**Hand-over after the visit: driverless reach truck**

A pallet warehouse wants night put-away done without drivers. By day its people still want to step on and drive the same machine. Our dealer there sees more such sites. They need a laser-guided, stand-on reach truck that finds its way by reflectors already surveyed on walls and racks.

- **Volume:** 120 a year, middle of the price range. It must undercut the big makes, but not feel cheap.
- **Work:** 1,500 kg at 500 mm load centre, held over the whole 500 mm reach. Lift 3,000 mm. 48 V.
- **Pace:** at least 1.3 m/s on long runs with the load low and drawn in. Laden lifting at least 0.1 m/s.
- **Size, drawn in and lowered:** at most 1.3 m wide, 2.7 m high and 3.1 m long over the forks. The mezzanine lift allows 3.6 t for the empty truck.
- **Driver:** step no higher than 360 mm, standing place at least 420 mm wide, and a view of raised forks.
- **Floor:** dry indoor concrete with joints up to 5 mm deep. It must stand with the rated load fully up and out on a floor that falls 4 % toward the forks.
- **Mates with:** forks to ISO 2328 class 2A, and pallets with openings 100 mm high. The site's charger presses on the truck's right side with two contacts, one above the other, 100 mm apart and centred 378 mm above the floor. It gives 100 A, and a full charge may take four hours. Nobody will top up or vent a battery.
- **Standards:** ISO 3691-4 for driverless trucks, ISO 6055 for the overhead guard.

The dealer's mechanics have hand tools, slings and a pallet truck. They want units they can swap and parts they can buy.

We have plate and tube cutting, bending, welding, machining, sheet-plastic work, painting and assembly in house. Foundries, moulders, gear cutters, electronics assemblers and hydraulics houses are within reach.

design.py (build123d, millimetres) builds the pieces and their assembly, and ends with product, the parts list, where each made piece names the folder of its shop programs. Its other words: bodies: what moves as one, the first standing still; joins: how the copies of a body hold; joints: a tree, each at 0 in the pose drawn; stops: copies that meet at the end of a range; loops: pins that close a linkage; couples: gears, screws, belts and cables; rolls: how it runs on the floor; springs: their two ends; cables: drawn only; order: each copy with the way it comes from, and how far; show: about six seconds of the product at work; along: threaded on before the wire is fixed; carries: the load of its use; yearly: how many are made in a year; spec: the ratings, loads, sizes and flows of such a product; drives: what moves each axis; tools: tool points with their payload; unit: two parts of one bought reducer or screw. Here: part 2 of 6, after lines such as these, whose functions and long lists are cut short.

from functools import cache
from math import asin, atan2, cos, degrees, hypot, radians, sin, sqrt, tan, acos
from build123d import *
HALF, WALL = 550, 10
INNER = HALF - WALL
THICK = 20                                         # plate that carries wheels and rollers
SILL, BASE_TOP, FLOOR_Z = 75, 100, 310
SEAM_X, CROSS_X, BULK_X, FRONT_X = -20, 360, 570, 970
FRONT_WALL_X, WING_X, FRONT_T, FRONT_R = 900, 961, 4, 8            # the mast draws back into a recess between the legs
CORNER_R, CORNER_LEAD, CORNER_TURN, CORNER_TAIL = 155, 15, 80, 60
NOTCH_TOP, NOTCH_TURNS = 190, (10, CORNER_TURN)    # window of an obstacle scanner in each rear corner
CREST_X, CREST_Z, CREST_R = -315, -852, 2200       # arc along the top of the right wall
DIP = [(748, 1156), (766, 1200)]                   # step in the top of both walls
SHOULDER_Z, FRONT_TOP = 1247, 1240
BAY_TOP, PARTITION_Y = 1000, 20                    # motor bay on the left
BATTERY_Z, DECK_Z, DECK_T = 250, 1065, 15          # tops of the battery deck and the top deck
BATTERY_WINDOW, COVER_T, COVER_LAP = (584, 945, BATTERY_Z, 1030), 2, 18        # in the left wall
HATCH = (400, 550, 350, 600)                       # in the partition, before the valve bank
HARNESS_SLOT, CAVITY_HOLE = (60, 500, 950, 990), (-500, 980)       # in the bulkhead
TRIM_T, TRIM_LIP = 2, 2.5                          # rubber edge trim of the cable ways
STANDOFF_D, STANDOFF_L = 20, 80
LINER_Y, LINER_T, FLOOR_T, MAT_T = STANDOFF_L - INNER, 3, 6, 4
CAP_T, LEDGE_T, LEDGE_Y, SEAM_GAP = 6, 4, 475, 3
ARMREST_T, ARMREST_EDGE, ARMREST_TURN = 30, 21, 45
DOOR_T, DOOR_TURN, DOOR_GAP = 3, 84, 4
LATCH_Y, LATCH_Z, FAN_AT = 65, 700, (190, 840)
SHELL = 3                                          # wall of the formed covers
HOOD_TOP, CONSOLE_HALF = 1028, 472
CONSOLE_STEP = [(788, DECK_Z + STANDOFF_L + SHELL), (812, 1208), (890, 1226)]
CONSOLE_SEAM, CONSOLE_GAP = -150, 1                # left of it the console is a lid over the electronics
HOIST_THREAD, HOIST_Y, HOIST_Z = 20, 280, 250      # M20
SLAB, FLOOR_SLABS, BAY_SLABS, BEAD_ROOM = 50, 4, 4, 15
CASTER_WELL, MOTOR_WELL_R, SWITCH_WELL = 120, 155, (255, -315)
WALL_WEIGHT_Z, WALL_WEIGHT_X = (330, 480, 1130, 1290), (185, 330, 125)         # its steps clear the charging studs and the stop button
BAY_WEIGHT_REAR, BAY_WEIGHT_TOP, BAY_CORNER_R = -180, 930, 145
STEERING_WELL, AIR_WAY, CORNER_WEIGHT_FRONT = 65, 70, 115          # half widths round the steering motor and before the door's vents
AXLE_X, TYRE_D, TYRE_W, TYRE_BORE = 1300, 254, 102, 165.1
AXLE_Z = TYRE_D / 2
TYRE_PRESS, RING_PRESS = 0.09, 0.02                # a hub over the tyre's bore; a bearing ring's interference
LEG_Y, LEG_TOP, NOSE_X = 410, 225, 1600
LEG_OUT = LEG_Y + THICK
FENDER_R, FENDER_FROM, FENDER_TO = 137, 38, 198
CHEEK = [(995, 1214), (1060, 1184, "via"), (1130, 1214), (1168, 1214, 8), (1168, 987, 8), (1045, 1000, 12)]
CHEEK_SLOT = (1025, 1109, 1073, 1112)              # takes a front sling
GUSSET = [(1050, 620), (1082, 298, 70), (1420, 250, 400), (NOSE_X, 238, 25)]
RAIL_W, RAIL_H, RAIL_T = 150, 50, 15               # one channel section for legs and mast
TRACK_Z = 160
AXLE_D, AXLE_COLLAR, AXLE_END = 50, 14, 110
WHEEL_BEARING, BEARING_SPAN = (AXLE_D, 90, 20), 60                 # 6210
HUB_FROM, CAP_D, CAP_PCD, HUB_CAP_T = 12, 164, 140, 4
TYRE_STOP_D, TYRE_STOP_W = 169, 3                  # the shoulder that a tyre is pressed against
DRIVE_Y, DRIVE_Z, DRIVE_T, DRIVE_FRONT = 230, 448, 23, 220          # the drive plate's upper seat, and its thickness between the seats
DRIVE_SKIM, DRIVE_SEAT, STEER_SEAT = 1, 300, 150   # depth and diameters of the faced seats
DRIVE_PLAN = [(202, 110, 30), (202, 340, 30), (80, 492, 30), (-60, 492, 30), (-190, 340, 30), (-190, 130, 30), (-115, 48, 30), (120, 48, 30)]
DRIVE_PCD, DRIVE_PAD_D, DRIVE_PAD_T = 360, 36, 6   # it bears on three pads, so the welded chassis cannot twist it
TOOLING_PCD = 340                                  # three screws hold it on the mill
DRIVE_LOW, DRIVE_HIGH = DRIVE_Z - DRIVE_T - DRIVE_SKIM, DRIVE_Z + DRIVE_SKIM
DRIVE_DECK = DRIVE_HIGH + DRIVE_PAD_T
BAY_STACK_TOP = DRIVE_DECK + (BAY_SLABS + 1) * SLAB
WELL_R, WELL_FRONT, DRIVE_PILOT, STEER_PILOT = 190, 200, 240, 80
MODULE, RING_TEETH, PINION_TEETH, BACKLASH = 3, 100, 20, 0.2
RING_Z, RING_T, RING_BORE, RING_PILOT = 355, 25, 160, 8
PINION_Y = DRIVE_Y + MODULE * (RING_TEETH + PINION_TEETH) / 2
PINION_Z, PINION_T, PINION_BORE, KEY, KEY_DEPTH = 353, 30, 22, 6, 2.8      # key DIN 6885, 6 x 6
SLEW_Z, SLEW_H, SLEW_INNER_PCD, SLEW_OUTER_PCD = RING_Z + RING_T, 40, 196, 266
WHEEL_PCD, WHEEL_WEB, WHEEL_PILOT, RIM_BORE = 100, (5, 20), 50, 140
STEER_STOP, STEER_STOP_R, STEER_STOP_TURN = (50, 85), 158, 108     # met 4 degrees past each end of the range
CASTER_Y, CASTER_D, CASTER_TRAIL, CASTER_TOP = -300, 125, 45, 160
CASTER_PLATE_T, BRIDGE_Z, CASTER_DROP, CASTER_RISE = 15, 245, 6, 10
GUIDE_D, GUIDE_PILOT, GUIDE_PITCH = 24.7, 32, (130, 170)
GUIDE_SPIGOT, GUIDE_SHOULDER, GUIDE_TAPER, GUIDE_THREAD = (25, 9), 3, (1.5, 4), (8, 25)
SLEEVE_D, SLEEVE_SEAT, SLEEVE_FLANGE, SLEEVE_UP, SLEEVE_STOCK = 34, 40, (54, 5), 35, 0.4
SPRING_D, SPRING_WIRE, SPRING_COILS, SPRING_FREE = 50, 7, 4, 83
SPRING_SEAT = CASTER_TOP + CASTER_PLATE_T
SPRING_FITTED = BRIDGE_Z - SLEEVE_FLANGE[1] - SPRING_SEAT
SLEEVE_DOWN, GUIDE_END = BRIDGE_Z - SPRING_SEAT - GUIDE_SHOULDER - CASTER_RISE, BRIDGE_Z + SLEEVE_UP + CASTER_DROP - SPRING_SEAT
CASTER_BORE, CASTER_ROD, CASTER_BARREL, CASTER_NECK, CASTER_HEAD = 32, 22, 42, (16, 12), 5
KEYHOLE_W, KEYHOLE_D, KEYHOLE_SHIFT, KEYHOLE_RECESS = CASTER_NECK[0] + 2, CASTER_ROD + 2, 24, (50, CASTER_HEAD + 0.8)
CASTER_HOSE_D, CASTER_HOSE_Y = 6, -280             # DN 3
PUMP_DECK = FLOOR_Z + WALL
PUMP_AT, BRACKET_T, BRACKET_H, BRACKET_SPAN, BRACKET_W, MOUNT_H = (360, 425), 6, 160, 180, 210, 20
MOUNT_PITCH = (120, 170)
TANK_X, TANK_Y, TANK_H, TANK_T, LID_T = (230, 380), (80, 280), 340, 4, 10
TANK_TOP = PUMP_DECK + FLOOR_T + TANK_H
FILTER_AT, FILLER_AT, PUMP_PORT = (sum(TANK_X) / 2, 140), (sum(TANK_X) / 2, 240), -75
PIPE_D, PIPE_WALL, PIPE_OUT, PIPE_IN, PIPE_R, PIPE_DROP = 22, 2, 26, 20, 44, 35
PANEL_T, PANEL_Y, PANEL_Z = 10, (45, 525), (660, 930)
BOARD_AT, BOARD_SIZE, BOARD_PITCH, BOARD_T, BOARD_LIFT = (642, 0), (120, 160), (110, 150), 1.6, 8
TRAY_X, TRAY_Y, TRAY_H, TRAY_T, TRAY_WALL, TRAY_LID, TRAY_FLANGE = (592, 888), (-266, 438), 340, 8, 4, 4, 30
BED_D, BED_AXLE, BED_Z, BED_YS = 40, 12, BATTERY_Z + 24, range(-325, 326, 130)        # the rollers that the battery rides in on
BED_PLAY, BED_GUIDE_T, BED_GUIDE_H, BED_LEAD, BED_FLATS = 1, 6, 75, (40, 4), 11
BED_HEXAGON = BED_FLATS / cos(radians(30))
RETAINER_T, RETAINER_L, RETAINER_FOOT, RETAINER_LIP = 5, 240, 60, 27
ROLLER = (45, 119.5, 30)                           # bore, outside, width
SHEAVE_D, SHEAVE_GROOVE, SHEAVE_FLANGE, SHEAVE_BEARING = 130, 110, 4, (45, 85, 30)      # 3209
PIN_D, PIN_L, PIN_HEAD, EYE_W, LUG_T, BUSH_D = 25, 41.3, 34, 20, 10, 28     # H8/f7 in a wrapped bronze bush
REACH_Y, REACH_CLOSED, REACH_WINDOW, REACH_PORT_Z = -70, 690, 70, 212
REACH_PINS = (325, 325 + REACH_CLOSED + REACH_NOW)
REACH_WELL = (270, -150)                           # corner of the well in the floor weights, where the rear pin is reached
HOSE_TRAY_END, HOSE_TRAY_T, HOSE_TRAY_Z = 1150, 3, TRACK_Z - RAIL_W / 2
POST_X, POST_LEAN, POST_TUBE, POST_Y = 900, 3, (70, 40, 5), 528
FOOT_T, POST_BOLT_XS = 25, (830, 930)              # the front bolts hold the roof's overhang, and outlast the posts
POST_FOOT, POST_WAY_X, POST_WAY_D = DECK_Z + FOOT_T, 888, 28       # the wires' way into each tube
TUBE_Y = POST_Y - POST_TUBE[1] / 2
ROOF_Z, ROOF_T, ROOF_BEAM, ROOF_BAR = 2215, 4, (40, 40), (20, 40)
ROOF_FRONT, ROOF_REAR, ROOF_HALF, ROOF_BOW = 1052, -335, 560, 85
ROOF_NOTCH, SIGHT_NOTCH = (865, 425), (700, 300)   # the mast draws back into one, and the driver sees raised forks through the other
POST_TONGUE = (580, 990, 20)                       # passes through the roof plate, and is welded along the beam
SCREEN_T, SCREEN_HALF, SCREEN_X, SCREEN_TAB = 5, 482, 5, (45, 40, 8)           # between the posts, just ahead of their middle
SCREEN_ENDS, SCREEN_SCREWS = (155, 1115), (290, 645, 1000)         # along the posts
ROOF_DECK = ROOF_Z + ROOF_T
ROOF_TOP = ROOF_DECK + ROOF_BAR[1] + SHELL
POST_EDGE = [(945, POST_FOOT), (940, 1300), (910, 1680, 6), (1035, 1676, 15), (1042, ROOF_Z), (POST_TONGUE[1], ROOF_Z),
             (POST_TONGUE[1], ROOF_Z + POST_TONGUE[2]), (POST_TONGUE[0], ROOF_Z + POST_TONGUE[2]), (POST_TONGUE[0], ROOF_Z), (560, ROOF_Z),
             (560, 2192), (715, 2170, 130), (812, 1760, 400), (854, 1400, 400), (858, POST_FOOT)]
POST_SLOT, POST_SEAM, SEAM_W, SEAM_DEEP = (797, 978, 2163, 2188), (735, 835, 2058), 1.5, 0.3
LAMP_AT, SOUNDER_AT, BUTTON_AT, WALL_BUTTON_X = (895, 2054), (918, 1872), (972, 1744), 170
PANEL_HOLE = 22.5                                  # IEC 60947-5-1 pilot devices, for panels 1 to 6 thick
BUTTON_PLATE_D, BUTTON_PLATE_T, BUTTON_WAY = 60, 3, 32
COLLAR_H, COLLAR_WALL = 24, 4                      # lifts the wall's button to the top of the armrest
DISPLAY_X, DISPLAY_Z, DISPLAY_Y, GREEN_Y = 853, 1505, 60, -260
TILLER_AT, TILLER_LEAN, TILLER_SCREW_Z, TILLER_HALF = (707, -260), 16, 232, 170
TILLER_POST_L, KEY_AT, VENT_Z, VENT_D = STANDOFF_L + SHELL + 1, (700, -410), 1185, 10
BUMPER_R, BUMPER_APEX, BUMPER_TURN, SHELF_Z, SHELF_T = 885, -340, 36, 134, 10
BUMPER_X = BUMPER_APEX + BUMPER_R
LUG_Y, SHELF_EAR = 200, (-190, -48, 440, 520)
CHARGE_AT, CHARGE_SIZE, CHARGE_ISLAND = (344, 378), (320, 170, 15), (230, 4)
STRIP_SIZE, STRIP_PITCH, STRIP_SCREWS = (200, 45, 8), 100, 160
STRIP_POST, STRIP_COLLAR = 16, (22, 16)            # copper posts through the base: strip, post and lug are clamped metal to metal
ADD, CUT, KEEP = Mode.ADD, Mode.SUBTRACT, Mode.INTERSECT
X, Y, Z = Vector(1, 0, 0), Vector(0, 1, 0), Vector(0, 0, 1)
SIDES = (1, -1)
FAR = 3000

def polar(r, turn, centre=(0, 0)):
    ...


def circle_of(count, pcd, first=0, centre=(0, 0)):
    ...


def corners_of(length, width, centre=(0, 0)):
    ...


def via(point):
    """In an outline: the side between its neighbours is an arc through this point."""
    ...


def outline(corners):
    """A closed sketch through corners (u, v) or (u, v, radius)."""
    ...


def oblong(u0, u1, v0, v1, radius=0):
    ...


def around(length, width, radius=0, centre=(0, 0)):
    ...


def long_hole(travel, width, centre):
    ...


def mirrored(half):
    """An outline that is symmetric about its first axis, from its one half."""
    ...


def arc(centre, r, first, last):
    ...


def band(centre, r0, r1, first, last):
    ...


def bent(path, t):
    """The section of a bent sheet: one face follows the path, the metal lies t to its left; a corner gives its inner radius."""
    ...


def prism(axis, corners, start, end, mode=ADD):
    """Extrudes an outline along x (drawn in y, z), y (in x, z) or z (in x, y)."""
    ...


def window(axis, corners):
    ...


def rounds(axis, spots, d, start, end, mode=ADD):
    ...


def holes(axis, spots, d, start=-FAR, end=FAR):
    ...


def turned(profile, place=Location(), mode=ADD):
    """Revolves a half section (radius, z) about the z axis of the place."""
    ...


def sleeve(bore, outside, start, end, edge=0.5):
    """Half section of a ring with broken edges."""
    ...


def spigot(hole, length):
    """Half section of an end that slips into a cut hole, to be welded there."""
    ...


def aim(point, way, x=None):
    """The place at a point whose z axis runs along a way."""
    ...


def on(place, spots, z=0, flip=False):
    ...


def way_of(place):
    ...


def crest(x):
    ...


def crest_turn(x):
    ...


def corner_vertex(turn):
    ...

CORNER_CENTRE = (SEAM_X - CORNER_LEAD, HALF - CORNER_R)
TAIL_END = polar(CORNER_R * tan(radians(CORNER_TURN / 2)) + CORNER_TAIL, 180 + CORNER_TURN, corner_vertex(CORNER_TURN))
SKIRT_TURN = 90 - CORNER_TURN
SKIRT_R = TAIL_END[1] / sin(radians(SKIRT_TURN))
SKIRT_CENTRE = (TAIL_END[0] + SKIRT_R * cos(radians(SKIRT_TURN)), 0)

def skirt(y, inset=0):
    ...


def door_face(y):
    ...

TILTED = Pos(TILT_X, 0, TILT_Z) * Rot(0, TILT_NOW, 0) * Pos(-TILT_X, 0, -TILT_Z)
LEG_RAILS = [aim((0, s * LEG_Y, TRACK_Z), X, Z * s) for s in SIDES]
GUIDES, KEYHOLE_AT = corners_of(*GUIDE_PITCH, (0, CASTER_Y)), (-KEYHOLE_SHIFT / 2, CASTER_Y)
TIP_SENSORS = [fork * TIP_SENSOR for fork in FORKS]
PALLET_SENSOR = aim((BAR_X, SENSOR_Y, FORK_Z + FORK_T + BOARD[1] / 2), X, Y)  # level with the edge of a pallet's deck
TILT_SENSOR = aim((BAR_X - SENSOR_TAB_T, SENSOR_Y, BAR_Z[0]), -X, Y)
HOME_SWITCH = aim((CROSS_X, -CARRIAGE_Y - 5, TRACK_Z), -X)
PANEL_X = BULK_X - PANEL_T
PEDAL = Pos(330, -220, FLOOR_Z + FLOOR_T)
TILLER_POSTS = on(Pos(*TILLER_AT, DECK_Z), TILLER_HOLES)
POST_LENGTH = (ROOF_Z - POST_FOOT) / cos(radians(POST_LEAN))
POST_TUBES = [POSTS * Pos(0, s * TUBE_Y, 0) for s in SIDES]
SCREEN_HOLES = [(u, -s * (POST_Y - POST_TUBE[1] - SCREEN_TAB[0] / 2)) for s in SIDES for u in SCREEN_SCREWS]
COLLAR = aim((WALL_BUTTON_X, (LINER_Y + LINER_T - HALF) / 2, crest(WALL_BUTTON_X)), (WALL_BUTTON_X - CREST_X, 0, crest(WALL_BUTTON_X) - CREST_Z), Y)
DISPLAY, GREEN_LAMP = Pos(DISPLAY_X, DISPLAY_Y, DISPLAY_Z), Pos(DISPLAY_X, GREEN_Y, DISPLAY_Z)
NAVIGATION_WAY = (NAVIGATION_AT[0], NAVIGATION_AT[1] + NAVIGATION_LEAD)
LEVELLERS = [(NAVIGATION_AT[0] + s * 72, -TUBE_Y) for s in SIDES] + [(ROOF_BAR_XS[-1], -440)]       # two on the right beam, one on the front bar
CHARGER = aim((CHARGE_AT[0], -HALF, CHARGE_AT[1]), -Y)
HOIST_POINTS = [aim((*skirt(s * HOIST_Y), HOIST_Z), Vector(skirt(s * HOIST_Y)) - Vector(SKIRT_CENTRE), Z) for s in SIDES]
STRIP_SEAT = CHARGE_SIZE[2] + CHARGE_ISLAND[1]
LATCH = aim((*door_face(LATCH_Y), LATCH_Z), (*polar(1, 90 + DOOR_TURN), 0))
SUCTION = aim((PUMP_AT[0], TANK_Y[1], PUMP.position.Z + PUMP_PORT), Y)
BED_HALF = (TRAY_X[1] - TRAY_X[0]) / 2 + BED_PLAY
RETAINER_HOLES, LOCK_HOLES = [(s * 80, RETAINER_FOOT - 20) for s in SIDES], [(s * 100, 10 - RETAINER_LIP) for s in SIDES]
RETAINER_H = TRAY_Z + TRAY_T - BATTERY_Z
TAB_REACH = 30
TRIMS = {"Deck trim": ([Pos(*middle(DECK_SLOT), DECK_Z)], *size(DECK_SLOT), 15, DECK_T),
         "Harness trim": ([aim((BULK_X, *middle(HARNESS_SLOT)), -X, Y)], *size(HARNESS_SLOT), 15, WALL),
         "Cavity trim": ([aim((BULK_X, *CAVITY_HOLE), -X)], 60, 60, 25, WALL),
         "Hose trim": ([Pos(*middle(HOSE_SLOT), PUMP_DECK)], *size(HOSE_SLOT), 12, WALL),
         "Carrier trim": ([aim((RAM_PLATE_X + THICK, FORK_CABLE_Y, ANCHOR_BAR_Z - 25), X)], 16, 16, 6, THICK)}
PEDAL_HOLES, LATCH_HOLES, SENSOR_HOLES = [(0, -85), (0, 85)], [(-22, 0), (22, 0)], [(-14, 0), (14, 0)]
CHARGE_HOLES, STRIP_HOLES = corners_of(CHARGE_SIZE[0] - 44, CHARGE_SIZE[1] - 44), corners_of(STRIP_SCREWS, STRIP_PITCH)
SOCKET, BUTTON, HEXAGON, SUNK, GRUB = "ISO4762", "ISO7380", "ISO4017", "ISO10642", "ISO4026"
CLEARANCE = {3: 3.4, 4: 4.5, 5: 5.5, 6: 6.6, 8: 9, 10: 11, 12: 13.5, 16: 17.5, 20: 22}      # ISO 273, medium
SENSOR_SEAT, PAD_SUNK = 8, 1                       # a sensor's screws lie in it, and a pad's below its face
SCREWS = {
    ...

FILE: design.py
    "Sensor screw": (SOCKET, 4, 16, [p for unit in TIP_SENSORS + [TILTED * PALLET_SENSOR, TILTED * TILT_SENSOR]
                                     for p in on(unit, SENSOR_HOLES, SENSOR_SEAT)]),
}


def heads(name):
    return SCREWS[name][3]


def bores(places, d, depth, above=0):
    with Locations(*[place * Pos(0, 0, -depth) for place in places]):
        Cylinder(d / 2, depth + above, align=(Align.CENTER, Align.CENTER, Align.MIN), mode=CUT)


def tapped(*names, past=15):
    """Tapped holes for these screws, running past their tips."""
    for name in names:
        _, d, length, places = SCREWS[name]
        bores(places, d, length + past)


def cleared(*names):
    for name in names:
        _, d, length, places = SCREWS[name]
        bores(places, CLEARANCE[d], length, above=1)


def opened(*names):
    """Cable ways, cut wider by their edge trim."""
    for name in names:
        places, length, width, radius, wall = TRIMS[name]
        for place in places:
            extrude(place * outline(around(length + 2 * TRIM_T, width + 2 * TRIM_T, radius + TRIM_T)), amount=wall, dir=-way_of(place), mode=CUT)


def countersunk(places, d):
    """Countersinks for ISO 10642, 2.24 d across."""
    for place in places:
        turned([(0, 0), (1.12 * d, 0), (0, -1.12 * d)], place, CUT)


# ================================================================ chassis weldment
def side_outline(rear_top):
    """A side wall runs on as the outer skin of the leg, up to the fender."""
    r, wheel = FENDER_R + WALL, (AXLE_X, AXLE_Z)
    top, bottom = (180 - degrees(asin((z - AXLE_Z) / r)) for z in (LEG_TOP, SILL + 8))
    return ([(SEAM_X, SILL)] + rear_top + [(*p, 8) for p in DIP] + [(FRONT_X, SHOULDER_Z, 8), (FRONT_X, LEG_TOP, 4)]
            + arc(wheel, r, top, bottom) + [(polar(r, bottom, wheel)[0], SILL)])


def make_right_side():
    with BuildPart() as part:
        prism("y", side_outline(arc((CREST_X, CREST_Z), CREST_R, crest_turn(SEAM_X), crest_turn(BULK_X))), -HALF, -INNER)
        cleared("Charger screw")
        bores(on(CHARGER, STRIP_HOLES), 36, WALL)                  # the live studs pass clear of the wall
    return part.part


def make_left_side():
    with BuildPart() as part:
        prism("y", side_outline([(SEAM_X, BAY_TOP), (BULK_X, BAY_TOP), (BULK_X, crest(BULK_X), 8)]), INNER, HALF)
        window("y", oblong(*BATTERY_WINDOW, 8))
        for k in range(-2, 3):
            window("y", around(80 if abs(k) == 2 else 104, 10, 4, (FAN_AT[0], FAN_AT[1] + 22 * k)))
        tapped("Fan screw", "Cover screw")
    return part.part


def rear_corner(top, gap=0):
    prism("z", bent([(SEAM_X - gap, HALF), (*corner_vertex(CORNER_TURN), CORNER_R - WALL), TAIL_END], WALL), SILL, top)
    prism("z", band(CORNER_CENTRE, CORNER_R - 30, CORNER_R + 10, *(90 + turn for turn in NOTCH_TURNS)), SILL, NOTCH_TOP, CUT)


def make_left_corner():
    with BuildPart() as part:
        rear_corner(FLOOR_Z)
    return part.part


def make_right_corner():                                           # an open seam parts it from the side; it is welded from within
    with BuildPart() as part:
        rear_corner(crest(SEAM_X), SEAM_GAP)
        mirror(about=Plane.XZ, mode=Mode.REPLACE)
    return part.part


def make_skirt():
    with BuildPart() as part:
        prism("z", band(SKIRT_CENTRE, SKIRT_R - THICK, SKIRT_R, 180 - SKIRT_TURN, 180 + SKIRT_TURN), SILL, FLOOR_Z)
        tapped("Floor screw", past=4)
        bores(HOIST_POINTS, HOIST_THREAD, THICK + 1, above=1)
    return part.part


def make_base_plate():                                             # with a well for each rear wheel
    drive, caster = (DRIVE_Y - WELL_R, DRIVE_Y + WELL_R), (CASTER_Y - 145, CASTER_Y + 145)
    with BuildPart() as part:
        prism("z", [(CROSS_X, -INNER), (CROSS_X, INNER), (SEAM_X, INNER), (SEAM_X, drive[1]), (WELL_FRONT, drive[1], 150), (WELL_FRONT, drive[0], 150),
                    skirt(drive[0], THICK), via(skirt(0, THICK)), skirt(caster[1], THICK), (145, caster[1], 40), (145, caster[0], 40),
                    (SEAM_X, caster[0]), (SEAM_X, -INNER)], SILL, BASE_TOP)
    return part.part


def make_cross_plate():
    with BuildPart() as part:
        prism("x", oblong(-INNER, INNER, SILL, FLOOR_Z), CROSS_X, CROSS_X + THICK)
        window("x", around(60, 100, 10, (CAVITY_HOLE[0] + 5, FLOOR_Z)))
        window("x", around(24, 30, 8, (CASTER_HOSE_Y, FLOOR_Z)))
        window("x", around(REACH_WINDOW, REACH_WINDOW, 10, (REACH_Y, TRACK_Z)))
        tapped("Floor screw", past=4)
        tapped("Encoder screw")
        bores([HOME_SWITCH], 18, THICK)                            # M18 x 1
    return part.part


def make_partition():                                              # between the driver and the motor bay
    rear, door = skirt(PARTITION_Y + WALL, THICK)[0], door_face(PARTITION_Y + WALL)[0] + DOOR_T + 0.1
    with BuildPart() as part:
        prism("y", [(rear, BASE_TOP), (CROSS_X, BASE_TOP), (CROSS_X, FLOOR_Z), (BULK_X, FLOOR_Z), (BULK_X, BAY_TOP), (door, BAY_TOP),
                    (door, FLOOR_Z + 12), (rear, FLOOR_Z + 12)], PARTITION_Y, PARTITION_Y + WALL)
        window("y", around(14, 90, 4, (door + 24.5, LATCH_Z)))     # the latch's cam turns into it
        window("y", oblong(*HATCH, 10))
        tapped("Hatch screw")
    return part.part


def make_drive_web():
    with BuildPart() as part:
        prism("x", oblong(PARTITION_Y + WALL, INNER, BASE_TOP, DRIVE_DECK), DRIVE_FRONT - WALL, DRIVE_FRONT)
    return part.part


def bay_corner():
    """The rear left corner of the motor bay, 7 inside the door; a flat leaves a way down for a scanner's cable."""
    return [(SEAM_X, INNER), *arc(CORNER_CENTRE, BAY_CORNER_R, 90, 125), (BAY_WEIGHT_REAR, CORNER_CENTRE[1])]


def motor_wells():
    holes("z", [(0, DRIVE_Y)], 2 * MOTOR_WELL_R)
    window("z", around(2 * STEERING_WELL, 2 * STEERING_WELL, 10, (0, PINION_Y)))


def make_drive_deck():                                             # the chassis rests by it on the drive plate
    right = PARTITION_Y + WALL
    with BuildPart() as part:
        prism("z", [(DRIVE_FRONT, right), (DRIVE_FRONT, INNER), *bay_corner(), (door_face(right)[0] + 12, right)], DRIVE_DECK, DRIVE_DECK + SLAB)
        motor_wells()
        tapped("Drive bolt", past=SLAB)
    return part.part


def make_drive_pad():
    return make_plain_washer(CLEARANCE[16], DRIVE_PAD_D, DRIVE_PAD_T)


def drive_plate_blank():
    with BuildPart() as part:
        prism("z", DRIVE_PLAN, DRIVE_LOW, DRIVE_HIGH)
        holes("z", [(0, DRIVE_Y)], DRIVE_PILOT)                    # H8: centres the slewing bearing and the motor
        holes("z", [(0, PINION_Y)], STEER_PILOT)
        cleared("Drive bolt")
        holes("z", circle_of(6, SLEW_OUTER_PCD, centre=(0, DRIVE_Y)), CLEARANCE[10])
        holes("z", circle_of(3, TOOLING_PCD, 60, (0, DRIVE_Y)), CLEARANCE[8])
        tapped("Motor screw", "Steering screw")
    return part.part


def make_drive_plate():                                            # bolted in, and faced once its stops and guard are welded on
    with BuildPart() as part:
        add(drive_plate_blank())
        holes("z", [(0, DRIVE_Y)], DRIVE_SEAT, DRIVE_LOW, DRIVE_LOW + DRIVE_SKIM)
        holes("z", [(0, DRIVE_Y)], DRIVE_SEAT, DRIVE_Z, DRIVE_HIGH)
        holes("z", [(0, PINION_Y)], STEER_SEAT, DRIVE_Z, DRIVE_HIGH)
    return part.part


def make_pump_deck():
    with BuildPart() as part:
        prism("z", oblong(DRIVE_FRONT, BULK_X, PARTITION_Y + WALL, INNER), FLOOR_Z, PUMP_DECK)
        opened("Hose trim")
        tapped("Valve screw", "Tank screw", "Bracket screw")
    return part.part


def make_caster_bridge():                                          # spans the caster's well in the floor weights
    with BuildPart() as part:
        prism("z", oblong(-100, 110, CASTER_Y - CASTER_WELL, CASTER_Y + CASTER_WELL), BRIDGE_Z, BRIDGE_Z + THICK)
        holes("z", GUIDES, SLEEVE_SEAT)
        window("z", long_hole(KEYHOLE_SHIFT, CASTER_BARREL + 2, KEYHOLE_AT))
        tapped("Flange screw")
    return part.part


def guide_sleeve_blank():
    bore, lead, r, (flange, t) = BUSH_D / 2 - SLEEVE_STOCK, 0.5 + SLEEVE_STOCK, SLEEVE_D / 2, SLEEVE_FLANGE
    with BuildPart() as part:
        turned([(bore, lead - SLEEVE_UP), (bore + lead, -SLEEVE_UP), *spigot(SLEEVE_SEAT, SLEEVE_UP)[1:], (flange / 2, 0), (flange / 2, t), (r, t),
                (r, SLEEVE_DOWN - 0.5), (r - 0.5, SLEEVE_DOWN), (bore + lead, SLEEVE_DOWN), (bore, SLEEVE_DOWN - lead)])
    return part.part

def make_guide_sleeve():                                           # hangs from the bridge, holds two bushes and seats a spring
    with BuildPart() as part:
        add(guide_sleeve_blank())
        holes("z", [(0, 0)], BUSH_D)                               # H7: all four are bored in one set-up, welded into the bridge
    return part.part


def make_pinion_guard():                                           # its legs end 6 from the ring gear's teeth, and keep fingers out of the mesh
    half = MODULE * (PINION_TEETH + 2) / 2 + 7
    end = DRIVE_Y + sqrt((MODULE * (RING_TEETH + 2) / 2 + 6) ** 2 - half ** 2)
    with BuildPart() as part:
        prism("z", bent([(-half, end), (-half, PINION_Y + half, 30), (half, PINION_Y + half, 30), (half, end)], 3), PINION_Z - 12, DRIVE_LOW)
    return part.part


def make_steering_stop():
    width, drop = STEER_STOP
    with BuildPart() as part:
        prism("x", oblong(-width / 2, width / 2, -drop, 0), 0, THICK)
    return part.part


def make_bulkhead():
    with BuildPart() as part:
        prism("x", oblong(-INNER, INNER, BATTERY_Z - WALL, DECK_Z - DECK_T), BULK_X, BULK_X + WALL)
        opened("Harness trim", "Cavity trim")
        tapped("Panel screw", "Fuse screw")
    return part.part


def deck_outline(rear):
    """Both decks follow the back of the front wall."""
    side = LEG_Y + FRONT_T
    return mirrored([(rear, INNER), (WING_X, INNER), (WING_X, side, FRONT_R), (FRONT_WALL_X, side, FRONT_R + FRONT_T)])


def make_battery_deck():
    with BuildPart() as part:
        prism("z", deck_outline(BULK_X + WALL), BATTERY_Z - WALL, BATTERY_Z)
        tapped("Retainer bolt")
    return part.part


def make_battery_guide():                                          # the rollers' axles lie in its slots, and a flared end leads the battery in
    (run, flare), end = BED_LEAD, (TRAY_Y[1] - TRAY_Y[0]) / 2 + TRAY_FLANGE
    with BuildPart() as part:
        prism("z", bent([(BED_HALF + flare, end + run), (BED_HALF, end, 10), (BED_HALF, -end, 10), (BED_HALF + flare, -end - run)], BED_GUIDE_T), 0,
              BED_GUIDE_H)
        for y in BED_YS:
            window("x", oblong(y - BED_HEXAGON / 2 - 0.2, y + BED_HEXAGON / 2 + 0.2, BED_Z - BED_FLATS / 2 - BATTERY_Z, FAR))
    return part.part


def make_front_wall():
    with BuildPart() as part:
        face = mirrored([(WING_X + FRONT_T, -INNER), (WING_X + FRONT_T, -LEG_Y, FRONT_R), (FRONT_WALL_X + FRONT_T, -LEG_Y, FRONT_R)])
        prism("z", bent(face, FRONT_T), BATTERY_Z - WALL, FRONT_TOP)
    return part.part


def make_top_deck():
    with BuildPart() as part:
        prism("z", deck_outline(BULK_X), DECK_Z - DECK_T, DECK_Z)
        opened("Deck trim")
        holes("z", [(POST_WAY_X, s * TUBE_Y) for s in SIDES], POST_WAY_D)
        cleared("Post bolt")
        tapped("Deck screw", "Plug screw")
        bores(heads("Board screw"), 3, 30)
    return part.part


def make_leg_plate():
    wall = WING_X + FRONT_T
    with BuildPart() as part:
        prism("y", [(CROSS_X + THICK, SILL), (CROSS_X + THICK, BATTERY_Z - WALL), (wall, BATTERY_Z - WALL), (wall, CHEEK[0][1]), *CHEEK, *GUSSET,
                    (NOSE_X, 84, 10), (1450, SILL)], LEG_Y, LEG_OUT)
        window("y", oblong(*CHEEK_SLOT, 15))
        holes("y", [(AXLE_X, AXLE_Z)], AXLE_D)
    return part.part


def channel(start, end):
    """The rail section, its back on the origin and open toward +y."""
    prism("z", oblong(-RAIL_W / 2, RAIL_W / 2, 0, RAIL_H), start, end)
    window("z", oblong(RAIL_T - RAIL_W / 2, RAIL_W / 2 - RAIL_T, RAIL_T, RAIL_H))


def make_leg_channel():
    with BuildPart() as part:
        channel(CROSS_X + THICK, NOSE_X)
        bores([LEG_RAILS[0].inverse() * p for p in heads("Stop screw")[:2]], SCREWS["Stop screw"][1], 40)
    return part.part


def make_leg_top():
    with BuildPart() as part:
        end = AXLE_X - sqrt((FENDER_R + WALL) ** 2 - (LEG_TOP - WALL - AXLE_Z) ** 2)
        prism("z", oblong(FRONT_X, end, LEG_OUT, INNER), LEG_TOP - WALL, LEG_TOP)
    return part.part


def make_hose_tray():                                              # under both channels; the hoses' loop rolls on it
    with BuildPart() as part:
        prism("z", oblong(CROSS_X + THICK, HOSE_TRAY_END, -LEG_Y, LEG_Y), HOSE_TRAY_Z - HOSE_TRAY_T, HOSE_TRAY_Z)
        window("z", oblong(CROSS_X + THICK + 20, HOSE_TRAY_END - 50, 60 - LEG_Y, REACH_Y + 15, 20))
    return part.part


def make_fender():
    with BuildPart() as part:
        prism("y", band((AXLE_X, AXLE_Z), FENDER_R, FENDER_R + WALL, FENDER_FROM, FENDER_TO), LEG_OUT, HALF)
    return part.part


def make_stub_axle():                                              # seats ground h6, thread M50 x 1.5
    r, seat_end = AXLE_D / 2, AXLE_COLLAR + BEARING_SPAN + WHEEL_BEARING[2] - 1
    with BuildPart() as part:
        turned([*spigot(AXLE_D, THICK - 1), (30, 0), (30, AXLE_COLLAR), (r, AXLE_COLLAR), (r, seat_end - 3),
                (r - 1.2, seat_end - 3), (r - 1.2, seat_end + 1), (r, seat_end + 1), (r, AXLE_END - 1.2), (r - 1.2, AXLE_END), (0, AXLE_END)])
    return part.part


def make_wall_cap():
    with BuildPart() as part:
        prism("y", band((CREST_X, CREST_Z), CREST_R - CAP_T, CREST_R, crest_turn(BULK_X), crest_turn(SEAM_X)), -INNER, LINER_Y + LINER_T)
        bores([COLLAR], BUTTON_PLATE_D - 2 * COLLAR_WALL, CAP_T + 2, above=1)
    return part.part


def make_corner_cap():
    r, edge = CORNER_R - WALL, LINER_Y + LINER_T
    centre = (CORNER_CENTRE[0], -CORNER_CENTRE[1])
    with BuildPart() as part:
        prism("z", [(SEAM_X - 1, edge), (SEAM_X - 1, -INNER), *arc(centre, r, 270, 180 + degrees(asin((centre[1] - edge) / r)))],
              crest(SEAM_X) - CAP_T, crest(SEAM_X))
    return part.part


def make_button_collar():
    with BuildPart() as part:
        rounds("z", [(0, 0)], BUTTON_PLATE_D, 0, COLLAR_H)
        holes("z", [(0, 0)], BUTTON_PLATE_D - 2 * COLLAR_WALL)
    return part.part


def make_side_ledge():
    with BuildPart() as part:
        prism("y", bent([(800, 1208), (*DIP[1], 5), (*DIP[0], 5), (BULK_X + 1, crest(BULK_X))], LEDGE_T), LEDGE_Y, INNER)
    return part.part


def pillar(length):                                                # tapped M6
    r = STANDOFF_D / 2
    with BuildPart() as part:
        turned([(0, 0), (r, 0), (r, length - 0.5), (r - 0.5, length), (3, length), (3, length - 20), (0, length - 20)])
    return part.part


def make_standoff():
    return pillar(STANDOFF_L)


def make_tiller_post():                                            # passes through the console, so the tiller is clamped on steel
    return pillar(TILLER_POST_L)


def make_hood_tab():
    with BuildPart() as part:
        prism("z", [(-20, 0), (20, 0), (20, TAB_REACH + 18, 10), (-20, TAB_REACH + 18, 10)], -WALL, 0)
    return part.part


def make_bumper_lug():
    with BuildPart() as part:
        tip = skirt(LUG_Y)[0] - 52
        prism("z", [skirt(LUG_Y - 45), via(skirt(LUG_Y)), skirt(LUG_Y + 45), (tip, LUG_Y + 45, 10), (tip, LUG_Y - 45, 10)], SHELF_Z - SHELF_T - WALL,
              SHELF_Z - SHELF_T)
        tapped("Bumper screw")
    return part.part


def make_cylinder_plate():                                         # stands on the base plate, against the floor weights
    x, y = REACH_WELL
    with BuildPart() as part:
        prism("x", oblong(y + BEAD_ROOM, PARTITION_Y, BASE_TOP, TRACK_Z + 60), x, x + THICK)
    return part.part


def make_cylinder_lug():                                           # its foot is at x = 0
    reach = REACH_PINS[0] - REACH_WELL[0] - THICK
    with BuildPart() as part:
        prism("y", [(0, -35), (reach + 26, -24, 20), (reach + 26, 24, 20), (0, 35)], 0, LUG_T)
        holes("y", [(reach, 0)], PIN_D)
    return part.part


# ================================================================ counterweight
def make_floor_weight():                                           # under the driver, round the caster, the home switch and the reach cylinder's pin
    left, right, (x, y) = CASTER_Y + CASTER_WELL, CASTER_Y - CASTER_WELL, SWITCH_WELL
    with BuildPart() as part:
        prism("z", [(CROSS_X, PARTITION_Y), skirt(PARTITION_Y, THICK + 2), skirt(left, THICK + 2), (CASTER_WELL, left, 10), (CASTER_WELL, right, 10),
                    (SEAM_X, right), (SEAM_X, -INNER), (x, -INNER), (x, y, 10), (CROSS_X, y)], 0, SLAB)
        window("z", oblong(REACH_WELL[0], FAR, REACH_WELL[1], FAR, 10))
    return part.part


def make_deck_weight():                                            # under the pump deck; its outer end leaves room for the beads
    with BuildPart() as part:
        prism("z", oblong(DRIVE_FRONT + 2, CROSS_X - 2, PARTITION_Y + WALL, INNER - BEAD_ROOM), 0, SLAB)
    return part.part


def make_well_weight():                                            # on the base plate, left of the drive wheel's swing
    with BuildPart() as part:
        prism("z", oblong(SEAM_X, DRIVE_FRONT - WALL, DRIVE_Y + 70, INNER - BEAD_ROOM), 0, SLAB)
        holes("z", [(0, DRIVE_Y)], 2 * WELL_R)
    return part.part


def make_bay_weight():                                             # on the drive deck, clear of both motors and their screws
    right = PARTITION_Y + WALL
    with BuildPart() as part:
        prism("z", [(DRIVE_FRONT, right), (DRIVE_FRONT, INNER), *bay_corner(), (BAY_WEIGHT_REAR, right)], 0, SLAB)
        motor_wells()
        window("z", oblong(-FAR, 0, DRIVE_Y - AIR_WAY, DRIVE_Y + AIR_WAY))
    return part.part


def make_corner_weight():                                          # on the bay weights, behind the fan
    with BuildPart() as part:
        prism("z", [(CORNER_WEIGHT_FRONT, INNER), *bay_corner(), (BAY_WEIGHT_REAR, DRIVE_Y + 110), (-STEERING_WELL, DRIVE_Y + MOTOR_WELL_R),
                    (-STEERING_WELL, PINION_Y + STEERING_WELL, 10), (CORNER_WEIGHT_FRONT, PINION_Y + STEERING_WELL)], 0, SLAB)
    return part.part


def make_partition_weight():
    with BuildPart() as part:
        prism("y", oblong(BAY_WEIGHT_REAR, DRIVE_FRONT, BAY_STACK_TOP, BAY_WEIGHT_TOP), PARTITION_Y + WALL, PARTITION_Y + WALL + SLAB)
    return part.part


def wall_weight(rear, y0, y1):
    (foot, low, high, top), (under, front, over) = WALL_WEIGHT_Z, WALL_WEIGHT_X
    prism("y", [(rear, foot), (under, foot), (under, low, 10), (front, low), (front, high), (over, high, 10), (over, top), (rear, top)], y0, y1)


def make_outer_weight():                                           # with the inner one, it fills the right wall
    with BuildPart() as part:
        wall_weight(CORNER_CENTRE[0] + 2, -INNER, LINER_Y - SLAB)
    return part.part


def make_inner_weight():
    with BuildPart() as part:
        wall_weight(-120, LINER_Y - SLAB, LINER_Y)
        tapped("Liner screw", past=4)
    return part.part


# ================================================================ wheels, steering gears and caster
HUB_SEAT, SHEAVE_SEAT, STUB_SEAT = WHEEL_BEARING[1] - RING_PRESS, SHEAVE_BEARING[1] - RING_PRESS, ROLLER[0] + RING_PRESS      # ground N7, N7 and m6
HUB_SHOULDERS = AXLE_COLLAR + WHEEL_BEARING[2], AXLE_COLLAR + BEARING_SPAN


def make_load_hub():
    r, stop, seat = (TYRE_BORE + TYRE_PRESS) / 2, TYRE_STOP_D / 2, HUB_SEAT / 2
    start, end = HUB_FROM - TYRE_STOP_W, HUB_FROM + TYRE_W
    with BuildPart() as part:
        turned([(seat + 1, start), (stop - 0.5, start), (stop, start + 0.5), (stop, HUB_FROM), (r, HUB_FROM), (r, end - 1), (r - 1, end),
                (seat + 1, end), (seat, end - 1),
                (seat, HUB_SHOULDERS[1]), (seat - 4, HUB_SHOULDERS[1]), (seat - 4, HUB_SHOULDERS[0]), (seat, HUB_SHOULDERS[0]), (seat, start + 1)])
        holes("z", circle_of(3, CAP_PCD, 30), 6, end - 18, end)
    return part.part


def make_bearing_spacer():
    with BuildPart() as part:
        turned(sleeve(AXLE_D + 0.5, 59, *HUB_SHOULDERS))
    return part.part


def make_hub_cap():
    with BuildPart() as part:
        rounds("z", [(0, 0)], CAP_D, 0, HUB_CAP_T)
        holes("z", circle_of(3, CAP_PCD, 30), CLEARANCE[6])
    return part.part


def make_drive_hub():
    r, rim, pilot, w = (TYRE_BORE + TYRE_PRESS) / 2, RIM_BORE / 2, WHEEL_PILOT / 2, TYRE_W / 2
    stop, end = TYRE_STOP_D / 2, w + TYRE_STOP_W
    with BuildPart() as part:
        turned([(rim + 1, -w), (r - 1, -w), (r, 1 - w), (r, w), (stop, w), (stop, end - 0.5), (stop - 0.5, end), (rim + 1, end), (rim, end - 1),
                (rim, WHEEL_WEB[1]), (pilot + 1, WHEEL_WEB[1]),
                (pilot, WHEEL_WEB[1] - 1), (pilot, WHEEL_WEB[0]), (rim, WHEEL_WEB[0]), (rim, 1 - w)])
        holes("z", circle_of(5, WHEEL_PCD), CLEARANCE[12])
    return part.part


def gear(teeth):
    """Involute teeth, 20 degrees, the first centred on x."""
    pitch = MODULE * teeth / 2
    base, tip, root = pitch * cos(radians(20)), pitch + MODULE, pitch - 1.25 * MODULE

    def half_width(r):
        involute = lambda radius: tan(a := acos(min(base / radius, 1))) - a
        return 90 / teeth - degrees(BACKLASH / 2 / pitch + involute(r) - involute(pitch))

    low = max(base, root)
    flank = [(root, ())] * (root < low) + [(low, ()), ((low + tip) / 2, ("via",)), (tip, ())]
    corners = []
    for k in range(teeth):
        turn = 360 * k / teeth
        for s in (-1, 1):
            corners += [(*polar(r, turn + s * half_width(r)), *kind) for r, kind in flank[::-s]]
    return corners


def make_ring_gear():
    with BuildPart() as part:
        prism("z", gear(RING_TEETH), 0, RING_T)
        holes("z", [(0, 0)], RING_BORE)
        holes("z", circle_of(8, SLEW_INNER_PCD, 22.5), CLEARANCE[10])
    return part.part


def make_pinion():
    with BuildPart() as part:
        prism("z", gear(PINION_TEETH), 0, PINION_T)
        holes("z", [(0, 0)], PINION_BORE)
        window("z", oblong(0, PINION_BORE / 2 + KEY_DEPTH, -KEY / 2, KEY / 2))
    return part.part


def make_caster_plate():
    with BuildPart() as part:
        prism("z", around(GUIDE_PITCH[0] + 50, GUIDE_PITCH[1] + 50, 25, (0, CASTER_Y)), CASTER_TOP, SPRING_SEAT)
        holes("z", GUIDES, GUIDE_SPIGOT[0])
        window("z", long_hole(KEYHOLE_SHIFT, KEYHOLE_W, KEYHOLE_AT))
        holes("z", [(-KEYHOLE_SHIFT, CASTER_Y)], KEYHOLE_D)
        holes("z", [KEYHOLE_AT], KEYHOLE_RECESS[0], CASTER_TOP, CASTER_TOP + KEYHOLE_RECESS[1])
        cleared("Caster screw")
    return part.part


def make_guide_rod():                                              # plug-welded from below in a jig; its shoulder ends the spring travel
    r, pilot, shoulder, (flare, taper), (tap, depth) = GUIDE_D / 2, GUIDE_PILOT / 2, GUIDE_SHOULDER, GUIDE_TAPER, GUIDE_THREAD
    with BuildPart() as part:
        turned([*spigot(*GUIDE_SPIGOT), (pilot, 0), (pilot, shoulder), (r + flare, shoulder), (r, shoulder + taper), (r, GUIDE_END - 1),
                (r - 1, GUIDE_END), (0, GUIDE_END)])
        holes("z", [(0, 0)], tap, GUIDE_END - depth, GUIDE_END)    # M8
    return part.part


def make_caster_spring():
    with BuildPart() as part:
        rounds("z", [(0, 0)], SPRING_D, 0, SPRING_FITTED)
        holes("z", [(0, 0)], SPRING_D - 2 * SPRING_WIRE)
    return part.part


# ================================================================ hydraulic bay
def make_tank_shell():                                             # rectangular tube
    with BuildPart() as part:
        prism("z", oblong(*TANK_X, *TANK_Y, 2 * TANK_T), PUMP_DECK + FLOOR_T, TANK_TOP)
        window("z", inset(oblong(*TANK_X, *TANK_Y, 2 * TANK_T), TANK_T))
        bores([SUCTION], PIPE_D, TANK_T + 1)
    return part.part


def make_tank_floor():
    with BuildPart() as part:
        prism("z", oblong(*TANK_X, TANK_Y[0] - 36, TANK_Y[1] + 36, 10), PUMP_DECK, PUMP_DECK + FLOOR_T)
        cleared("Tank screw")
    return part.part


def make_suction_pipe():                                           # draws 20 above the floor; at full lift the oil still stands 100 deep
    with BuildPart() as part:
        with BuildLine(Plane.YZ):
            Line((0, PIPE_OUT), (0, -PIPE_IN))
            CenterArc((PIPE_R, -PIPE_IN), PIPE_R, 180, 90)
            Line((PIPE_R, -PIPE_IN - PIPE_R), (PIPE_R + PIPE_DROP, -PIPE_IN - PIPE_R))
        with BuildSketch(Plane.XY.offset(PIPE_OUT)):
            Circle(PIPE_D / 2)
            Circle(PIPE_D / 2 - PIPE_WALL, mode=CUT)
        sweep()
    return part.part


def make_tank_lid():
    with BuildPart() as part:
        prism("z", oblong(*TANK_X, *TANK_Y, 2 * TANK_T), TANK_TOP, TANK_TOP + LID_T)
        holes("z", [FILTER_AT], 64)
        holes("z", [FILLER_AT], 24)                                # M24 x 1.5
        tapped("Filter screw")
    return part.part


def make_pump_bracket():
    x, y = PUMP_AT
    leg, foot, top = BRACKET_SPAN / 2 - BRACKET_T, BRACKET_SPAN / 2 + 42, PUMP_DECK + BRACKET_H - BRACKET_T
    with BuildPart() as part:
        prism("y", bent([(x - foot, PUMP_DECK), (x - leg, PUMP_DECK, 8), (x - leg, top, 8), (x + leg, top, 8), (x + leg, PUMP_DECK, 8),
                         (x + foot, PUMP_DECK)], BRACKET_T),
              y - BRACKET_W / 2, y + BRACKET_W / 2)
        prism("z", around(126, 126, 20, PUMP_AT), top - 1, top + BRACKET_T, CUT)
        window("x", [(y - 60, top - 35, 10), (y + 60, top - 35, 10), (y + 25, PUMP_DECK + 40, 10), (y - 25, PUMP_DECK + 40, 10)])
        holes("z", corners_of(*MOUNT_PITCH, PUMP_AT), CLEARANCE[8], top - 1, top + BRACKET_T)
        cleared("Bracket screw")
    return part.part


def make_heat_plate():
    with BuildPart() as part:
        prism("x", oblong(*PANEL_Y, *PANEL_Z, 8), PANEL_X, BULK_X)
        cleared("Panel screw")
        tapped("Inverter screw", "Power screw")
    return part.part


def make_io_board():
    with BuildPart() as part:
        prism("z", around(*BOARD_SIZE), 0, BOARD_T)
        holes("z", corners_of(*BOARD_PITCH), 3.2)
    return part.part


def make_battery_retainer():                                       # one flange of the battery slides under its lip; the other is screwed to it
    with BuildPart() as part:
        prism("x", bent([(-RETAINER_LIP, RETAINER_H), (0, RETAINER_H, RETAINER_T), (0, 0, RETAINER_T), (RETAINER_FOOT, 0)], RETAINER_T),
              -RETAINER_L / 2, RETAINER_L / 2)
        holes("z", RETAINER_HOLES, CLEARANCE[10])
        holes("z", LOCK_HOLES, CLEARANCE[8])
    return part.part


# ================================================================ covers
def make_floor_plate():
    right, left = LINER_Y + LINER_T + 1, PARTITION_Y - 1
    with BuildPart() as part:
        prism("z", [(BULK_X - 1, right), (BULK_X - 1, left), skirt(left), via(skirt(-200)), skirt(-355), (-182, -355), (-178, -410, 30),
                    (-160, right)], FLOOR_Z, FLOOR_Z + FLOOR_T)
        cleared("Floor screw")
        countersunk(heads("Floor screw"), 6)
        tapped("Pedal screw")
        bores([PEDAL * Pos(70, 0, 0)], 14, FLOOR_T)
    return part.part


def make_floor_mat():
    with BuildPart() as part:
        prism("z", [(BULK_X - 15, LINER_Y + 15, 10), (BULK_X - 15, PARTITION_Y - 12, 10), (-190, PARTITION_Y - 12, 10), (-170, -400, 30),
                    (-130, LINER_Y + 15, 30)],
              FLOOR_Z + FLOOR_T, FLOOR_Z + FLOOR_T + MAT_T)
        window("z", around(180, 200, 10, (PEDAL.position.X, PEDAL.position.Y)))
        bores(heads("Floor screw"), 18, 0, above=MAT_T)
    return part.part


def make_wall_liner():
    rear, foot, under, top = -162, FLOOR_Z + FLOOR_T + MAT_T + 1, CREST_R - CAP_T - 1, crest(SEAM_X) - CAP_T - 1
    with BuildPart() as part:
        prism("y", [(rear, foot), (rear, top), *arc((CREST_X, CREST_Z), under, crest_turn(SEAM_X), crest_turn(BULK_X)), (BULK_X - 3, foot)], LINER_Y,
              LINER_Y + LINER_T)
        cleared("Liner screw")
    return part.part


def wall_top(above=0, rear=SEAM_X):
    """What lies under the crest of the right wall, or under a line so far above it; behind the seam it is level."""
    curve = arc((CREST_X, CREST_Z), CREST_R + above, crest_turn(FRONT_X), crest_turn(rear))
    return [(-FAR, 0), (curve[0][0], 0), *curve, (-FAR, curve[-1][1])]


def armrest_body(full):
    """The pad, or the mould's hollow, which is cut a little full."""
    edge, (x, y), seat = LINER_Y + LINER_T, corner_vertex(ARMREST_TURN), crest(BULK_X)
    plan = [(BULK_X, -y, 30), (BULK_X, edge, 30), (x - (edge + y) / tan(radians(ARMREST_TURN)), edge, 22), (x, -y, CORNER_R)]
    well = (COLLAR * Pos(0, 0, ARMREST_T / 2)).position
    with BuildPart() as part:
        prism("z", inset(plan, -full), seat, crest(CREST_X) + 2 * ARMREST_T)
        prism("y", wall_top(ARMREST_T + full, CREST_X), -FAR, FAR, KEEP)
        fillet(part.faces().filter_by(GeomType.CYLINDER).sort_by(SortBy.AREA)[-1].edges(), ARMREST_EDGE + full)
        window("y", wall_top())
        window("z", around(BUTTON_PLATE_D + 10, BUTTON_PLATE_D + 2, 30, (well.X, well.Y)))
    return part.part


def make_armrest():                                                # integral-skin foam on the right wall; it strips from its mould without draft
    return armrest_body(0)


def cover(opening, face, screw):
    """A flat sheet that laps an opening in a wall."""
    x0, x1, z0, z1 = opening
    with BuildPart() as part:
        prism("y", oblong(x0 - COVER_LAP, x1 + COVER_LAP, z0 - COVER_LAP, z1 + COVER_LAP, 10), face, face + COVER_T)
        cleared(screw)
    return part.part


def make_battery_cover():
    return cover(BATTERY_WINDOW, HALF, "Cover screw")


def make_valve_cover():                                            # behind it lie the hose ends and the hand lowering
    return cover(HATCH, PARTITION_Y - COVER_T, "Hatch screw")


def make_door():
    with BuildPart() as part:
        prism("z", bent([(SEAM_X - 3, HALF), (*corner_vertex(DOOR_TURN), CORNER_R - DOOR_T), door_face(PARTITION_Y + 2)], DOOR_T), FLOOR_Z + DOOR_GAP,
              BAY_TOP - DOOR_GAP)
        with BuildSketch(Plane(LATCH)):
            Circle(10)
            with Locations((170, 170), (-170, 170)):
                with GridLocations(0, 24, 1, 9):
                    SlotOverall(140, 10)
        extrude(amount=-DOOR_T, mode=CUT)
        cleared("Latch screw")
    return part.part


def formed(body, seat, *screws):
    """A vacuum-formed cover: the skin over its tool, trimmed just clear of its seat."""
    with BuildPart() as part:
        add(body(0))
        add(body(SHELL), mode=CUT)
        split(bisect_by=Plane.XY.offset(seat + 0.5), keep=Keep.TOP)
        cleared(*screws)
    return part.part


def inset(corners, by):
    """The same outline, counter-clockwise, moved in on every side."""
    points, moved = [Vector(c[:2]) for c in corners], []
    for k, corner in enumerate(corners):
        into, out = (points[k] - points[k - 1]).normalized(), (points[(k + 1) % len(points)] - points[k]).normalized()
        point = points[k] + Z.cross(into + out) * by / (1 + into.dot(out))
        moved.append((point.X, point.Y, corner[2] - by * (1 if into.cross(out).Z > 0 else -1) if len(corner) > 2 else 0))
    return moved


def crowned(plan, seat, top, slope, edge, wall):
    """A low dome over a plan: sides that lean in by slope, a flat top and a rounded edge; less a wall, it is the forming tool."""
    lean = tan(radians(slope))
    with BuildPart() as part:
        loft([Pos(0, 0, z) * outline(inset(plan, (z - seat) * lean + wall / cos(radians(slope)))) for z in (seat - 5, top - wall)], ruled=True)
        fillet(part.edges().group_by(Axis.Z)[-1], edge - wall)
    return part.part


def hood_body(wall):
    plan = [(BULK_X - 2, PARTITION_Y, 15), (BULK_X - 2, HALF, 15), (*corner_vertex(DOOR_TURN), CORNER_R), (*door_face(PARTITION_Y), 15)]
    return crowned(plan, BAY_TOP, HOOD_TOP, 10, 9, wall)


def make_hood():
    return formed(hood_body, BAY_TOP, "Hood screw")


ROOF_PLAN = mirrored([(SIGHT_NOTCH[0], SIGHT_NOTCH[1], 15), (ROOF_NOTCH[0], SIGHT_NOTCH[1], 50), (*ROOF_NOTCH, 15), (ROOF_FRONT, ROOF_NOTCH[1], 50),
                      (ROOF_FRONT, ROOF_HALF, 50), (ROOF_REAR + ROOF_BOW, ROOF_HALF, 170), (ROOF_REAR - 12, 0, 1400)])


def roof_body(wall):
    return crowned(ROOF_PLAN, ROOF_DECK, ROOF_TOP, 30, 10, wall)


def make_roof_cover():
    with BuildPart() as part:
        add(formed(roof_body, ROOF_DECK, "Roof screw"))
        holes("z", LEVELLERS, STANDOFF_D + 2)
        holes("z", [NAVIGATION_WAY], 20)
    return part.part


def console_body(wall):
    draft, seat = tan(radians(4)), DECK_Z - 10
    rear, front, (shelf, step, brow) = BULK_X + 2, FRONT_WALL_X - 2, CONSOLE_STEP
    profile = [(rear, seat), (front, seat), (front - (brow[1] - seat) * draft, brow[1], 22), (*step, 25), (*shelf, 15),
               (rear + (shelf[1] - seat) * draft, shelf[1], 25)]
    with BuildPart() as part:
        prism("y", [(x, seat - 5 if z < DECK_Z else z, r) for x, z, r in inset(profile, wall)], -HALF, HALF)
        prism("x", [(s * (CONSOLE_HALF - wall - rise * draft), seat + rise) for s, rise in ((-1, -20), (1, -20), (1, 250), (-1, 250))], 0, FRONT_X,
              KEEP)
        flanks = part.faces().sort_by(Axis.Y)
        fillet([e for face in (flanks[0], flanks[-1]) for e in face.edges() if e.center().Z > DECK_Z], 14 - wall)
    return part.part


def console_side(side):
    """One forming is sawn in two at the seam."""
    add(formed(console_body, DECK_Z, "Console screw"))
    prism("y", oblong(0, FAR, 0, FAR), CONSOLE_SEAM + side * CONSOLE_GAP / 2, side * HALF, KEEP)


def make_console():                                                # stays under the tiller, and carries the key switch
    with BuildPart() as part:
        console_side(-1)
        holes("z", [TILLER_AT] + [(post.position.X, post.position.Y) for post in TILLER_POSTS], STANDOFF_D + 2)
        holes("z", [KEY_AT], PANEL_HOLE)
    return part.part

def make_console_lid():                                            # with three screws out, it lifts 90 and draws back from under the screen
    with BuildPart() as part:
        console_side(1)
        holes("x", [(y, VENT_Z) for y in range(-100, 401, 50)], VENT_D, FRONT_WALL_X - 40, FRONT_WALL_X)      # warm air leaves here
    return part.part


# ================================================================ bumper and charging block
def make_bumper_shelf():                                           # two screws draw each scanner up against three levelling screws
    root, tip, inner, outer = SHELF_EAR
    with BuildPart() as part:
        prism("z", mirrored([via((BUMPER_APEX, 0)), polar(BUMPER_R, 180 - BUMPER_TURN, (BUMPER_X, 0)), (tip, outer, 5), (tip, inner, 5),
                             (root, inner, 4), (TAIL_END[0] - 2, TAIL_END[1]), via(skirt(0, -2))]), SHELF_Z - SHELF_T, SHELF_Z)
        cleared("Bumper screw", "Rail screw", "Scanner screw")
        bores(heads("Levelling screw"), SCREWS["Levelling screw"][1], SHELF_T, above=SHELF_T)
    return part.part


def make_charging_base():
    with BuildPart() as part:
        prism("z", around(*CHARGE_SIZE[:2]), 0, CHARGE_SIZE[2])
        prism("z", around(CHARGE_ISLAND[0], CHARGE_SIZE[1]), CHARGE_SIZE[2], STRIP_SEAT)
        holes("z", STRIP_HOLES, STRIP_POST)
        holes("z", CHARGE_HOLES, 6, 0, CHARGE_SIZE[2] - 2)
    return part.part


def make_charging_strip():
    spots = [(s * STRIP_SCREWS / 2, 0) for s in SIDES]
    with BuildPart() as part:
        prism("z", around(*STRIP_SIZE[:2], 5), 0, STRIP_SIZE[2])
        holes("z", spots, CLEARANCE[8])
        countersunk(on(Location(), spots, STRIP_SIZE[2]), 8)
    return part.part


def make_charging_post():                                          # as long as the base is thick, which it holds by its collar
    bore, r, (collar, length) = CLEARANCE[8] / 2, STRIP_POST / 2 - 0.1, STRIP_COLLAR
    with BuildPart() as part:
        turned([(bore, -length), (collar / 2 - 0.5, -length), (collar / 2, 0.5 - length), (collar / 2, 0), (r, 0), (r, STRIP_SEAT - 0.3),
                (r - 0.3, STRIP_SEAT), (bore, STRIP_SEAT)])
    return part.part


# ================================================================ guard
def make_post_plate():
    rear, front, z = POST_SEAM
    with BuildPart() as part:
        prism("y", POST_EDGE, POST_Y, POST_Y + WALL)
        window("y", oblong(*POST_SLOT, 6))
        prism("y", oblong(rear, front, z - SEAM_W / 2, z + SEAM_W / 2), POST_Y, POST_Y + SEAM_DEEP, CUT)
        holes("y", [BUTTON_AT], BUTTON_WAY)
        holes("y", [(LAMP_AT[0] + 20, LAMP_AT[1]), (SOUNDER_AT[0] + 10, SOUNDER_AT[1])], 12)
        cleared("Lamp screw")
    return part.part


def make_button_plate():                                           # the thin panel that a stop button clamps
    with BuildPart() as part:
        rounds("z", [(0, 0)], BUTTON_PLATE_D, 0, BUTTON_PLATE_T)
        holes("z", [(0, 0)], PANEL_HOLE)
    return part.part


POST_SIDE_HOLES, POST_FRONT_HOLE, POST_HOLE_X, GROMMET_HOLE = (385, 1045), 875, -12, 22      # along the tube, and behind the screen
POST_GROMMETS = ([tube * aim((POST_TUBE[0] / 2, 0, POST_FRONT_HOLE), X) for tube in POST_TUBES]
                 + [tube * aim((POST_HOLE_X, -s * POST_TUBE[1] / 2, z), Y * -s) for tube, s, z in zip(POST_TUBES, SIDES, POST_SIDE_HOLES)])
ROOF_GROMMET = Pos(*NAVIGATION_WAY, ROOF_DECK)


def make_post_tube():
    w, h, wall = POST_TUBE
    rise = w / 2 * tan(radians(POST_LEAN))
    with BuildPart() as part:
        prism("z", around(w, h, 2 * wall), -20, POST_LENGTH + 20)
        window("z", around(w - 2 * wall, h - 2 * wall, wall))
        prism("y", [(-w, 2 * rise), (w, -2 * rise), (w, POST_LENGTH - 2 * rise), (-w, POST_LENGTH + 2 * rise)], -h, h, KEEP)
        holes("y", [(POST_HOLE_X, z) for z in POST_SIDE_HOLES], GROMMET_HOLE)
        holes("x", [(0, POST_FRONT_HOLE)], GROMMET_HOLE, 0, w)
    return part.part


def make_mast_screen():                                            # a clear pane between the driver and the mast
    with BuildPart() as part:
        prism("z", oblong(*SCREEN_ENDS, -SCREEN_HALF, SCREEN_HALF), 0, SCREEN_T)
        holes("z", SCREEN_HOLES, 8)
    return part.part


def make_screen_tab():
    length, width, t = SCREEN_TAB
    with BuildPart() as part:
        prism("z", around(width, length), -t, 0)
        holes("z", [(0, 0)], SCREWS["Screen screw"][1])
    return part.part


def make_post_foot():
    with BuildPart() as part:
        prism("z", around(152, 62, 5, (sum(POST_BOLT_XS) / 2, TUBE_Y)), DECK_Z, POST_FOOT)
        holes("z", [(POST_WAY_X, TUBE_Y)], POST_WAY_D)
        tapped("Post bolt")
    return part.part


def make_display_bar():
    half = TUBE_Y - POST_TUBE[1] / 2
    with BuildPart() as part:
        prism("z", around(54, 2 * half, 0, (DISPLAY_X, 0)), DISPLAY_Z - WALL, DISPLAY_Z)
        cleared("Display screw")
        bores([GREEN_LAMP], 20, WALL)                              # M20 x 1.5
        bores([DISPLAY], 14, WALL)
    return part.part


def make_roof_plate():
    with BuildPart() as part:
        prism("z", ROOF_PLAN, ROOF_Z, ROOF_DECK)
        for y in (POST_Y, -POST_Y - WALL):
            window("z", oblong(POST_TONGUE[0] - 1, POST_TONGUE[1] + 1, y - 0.3, y + WALL + 0.3))
        holes("z", [NAVIGATION_WAY], GROMMET_HOLE)
    return part.part
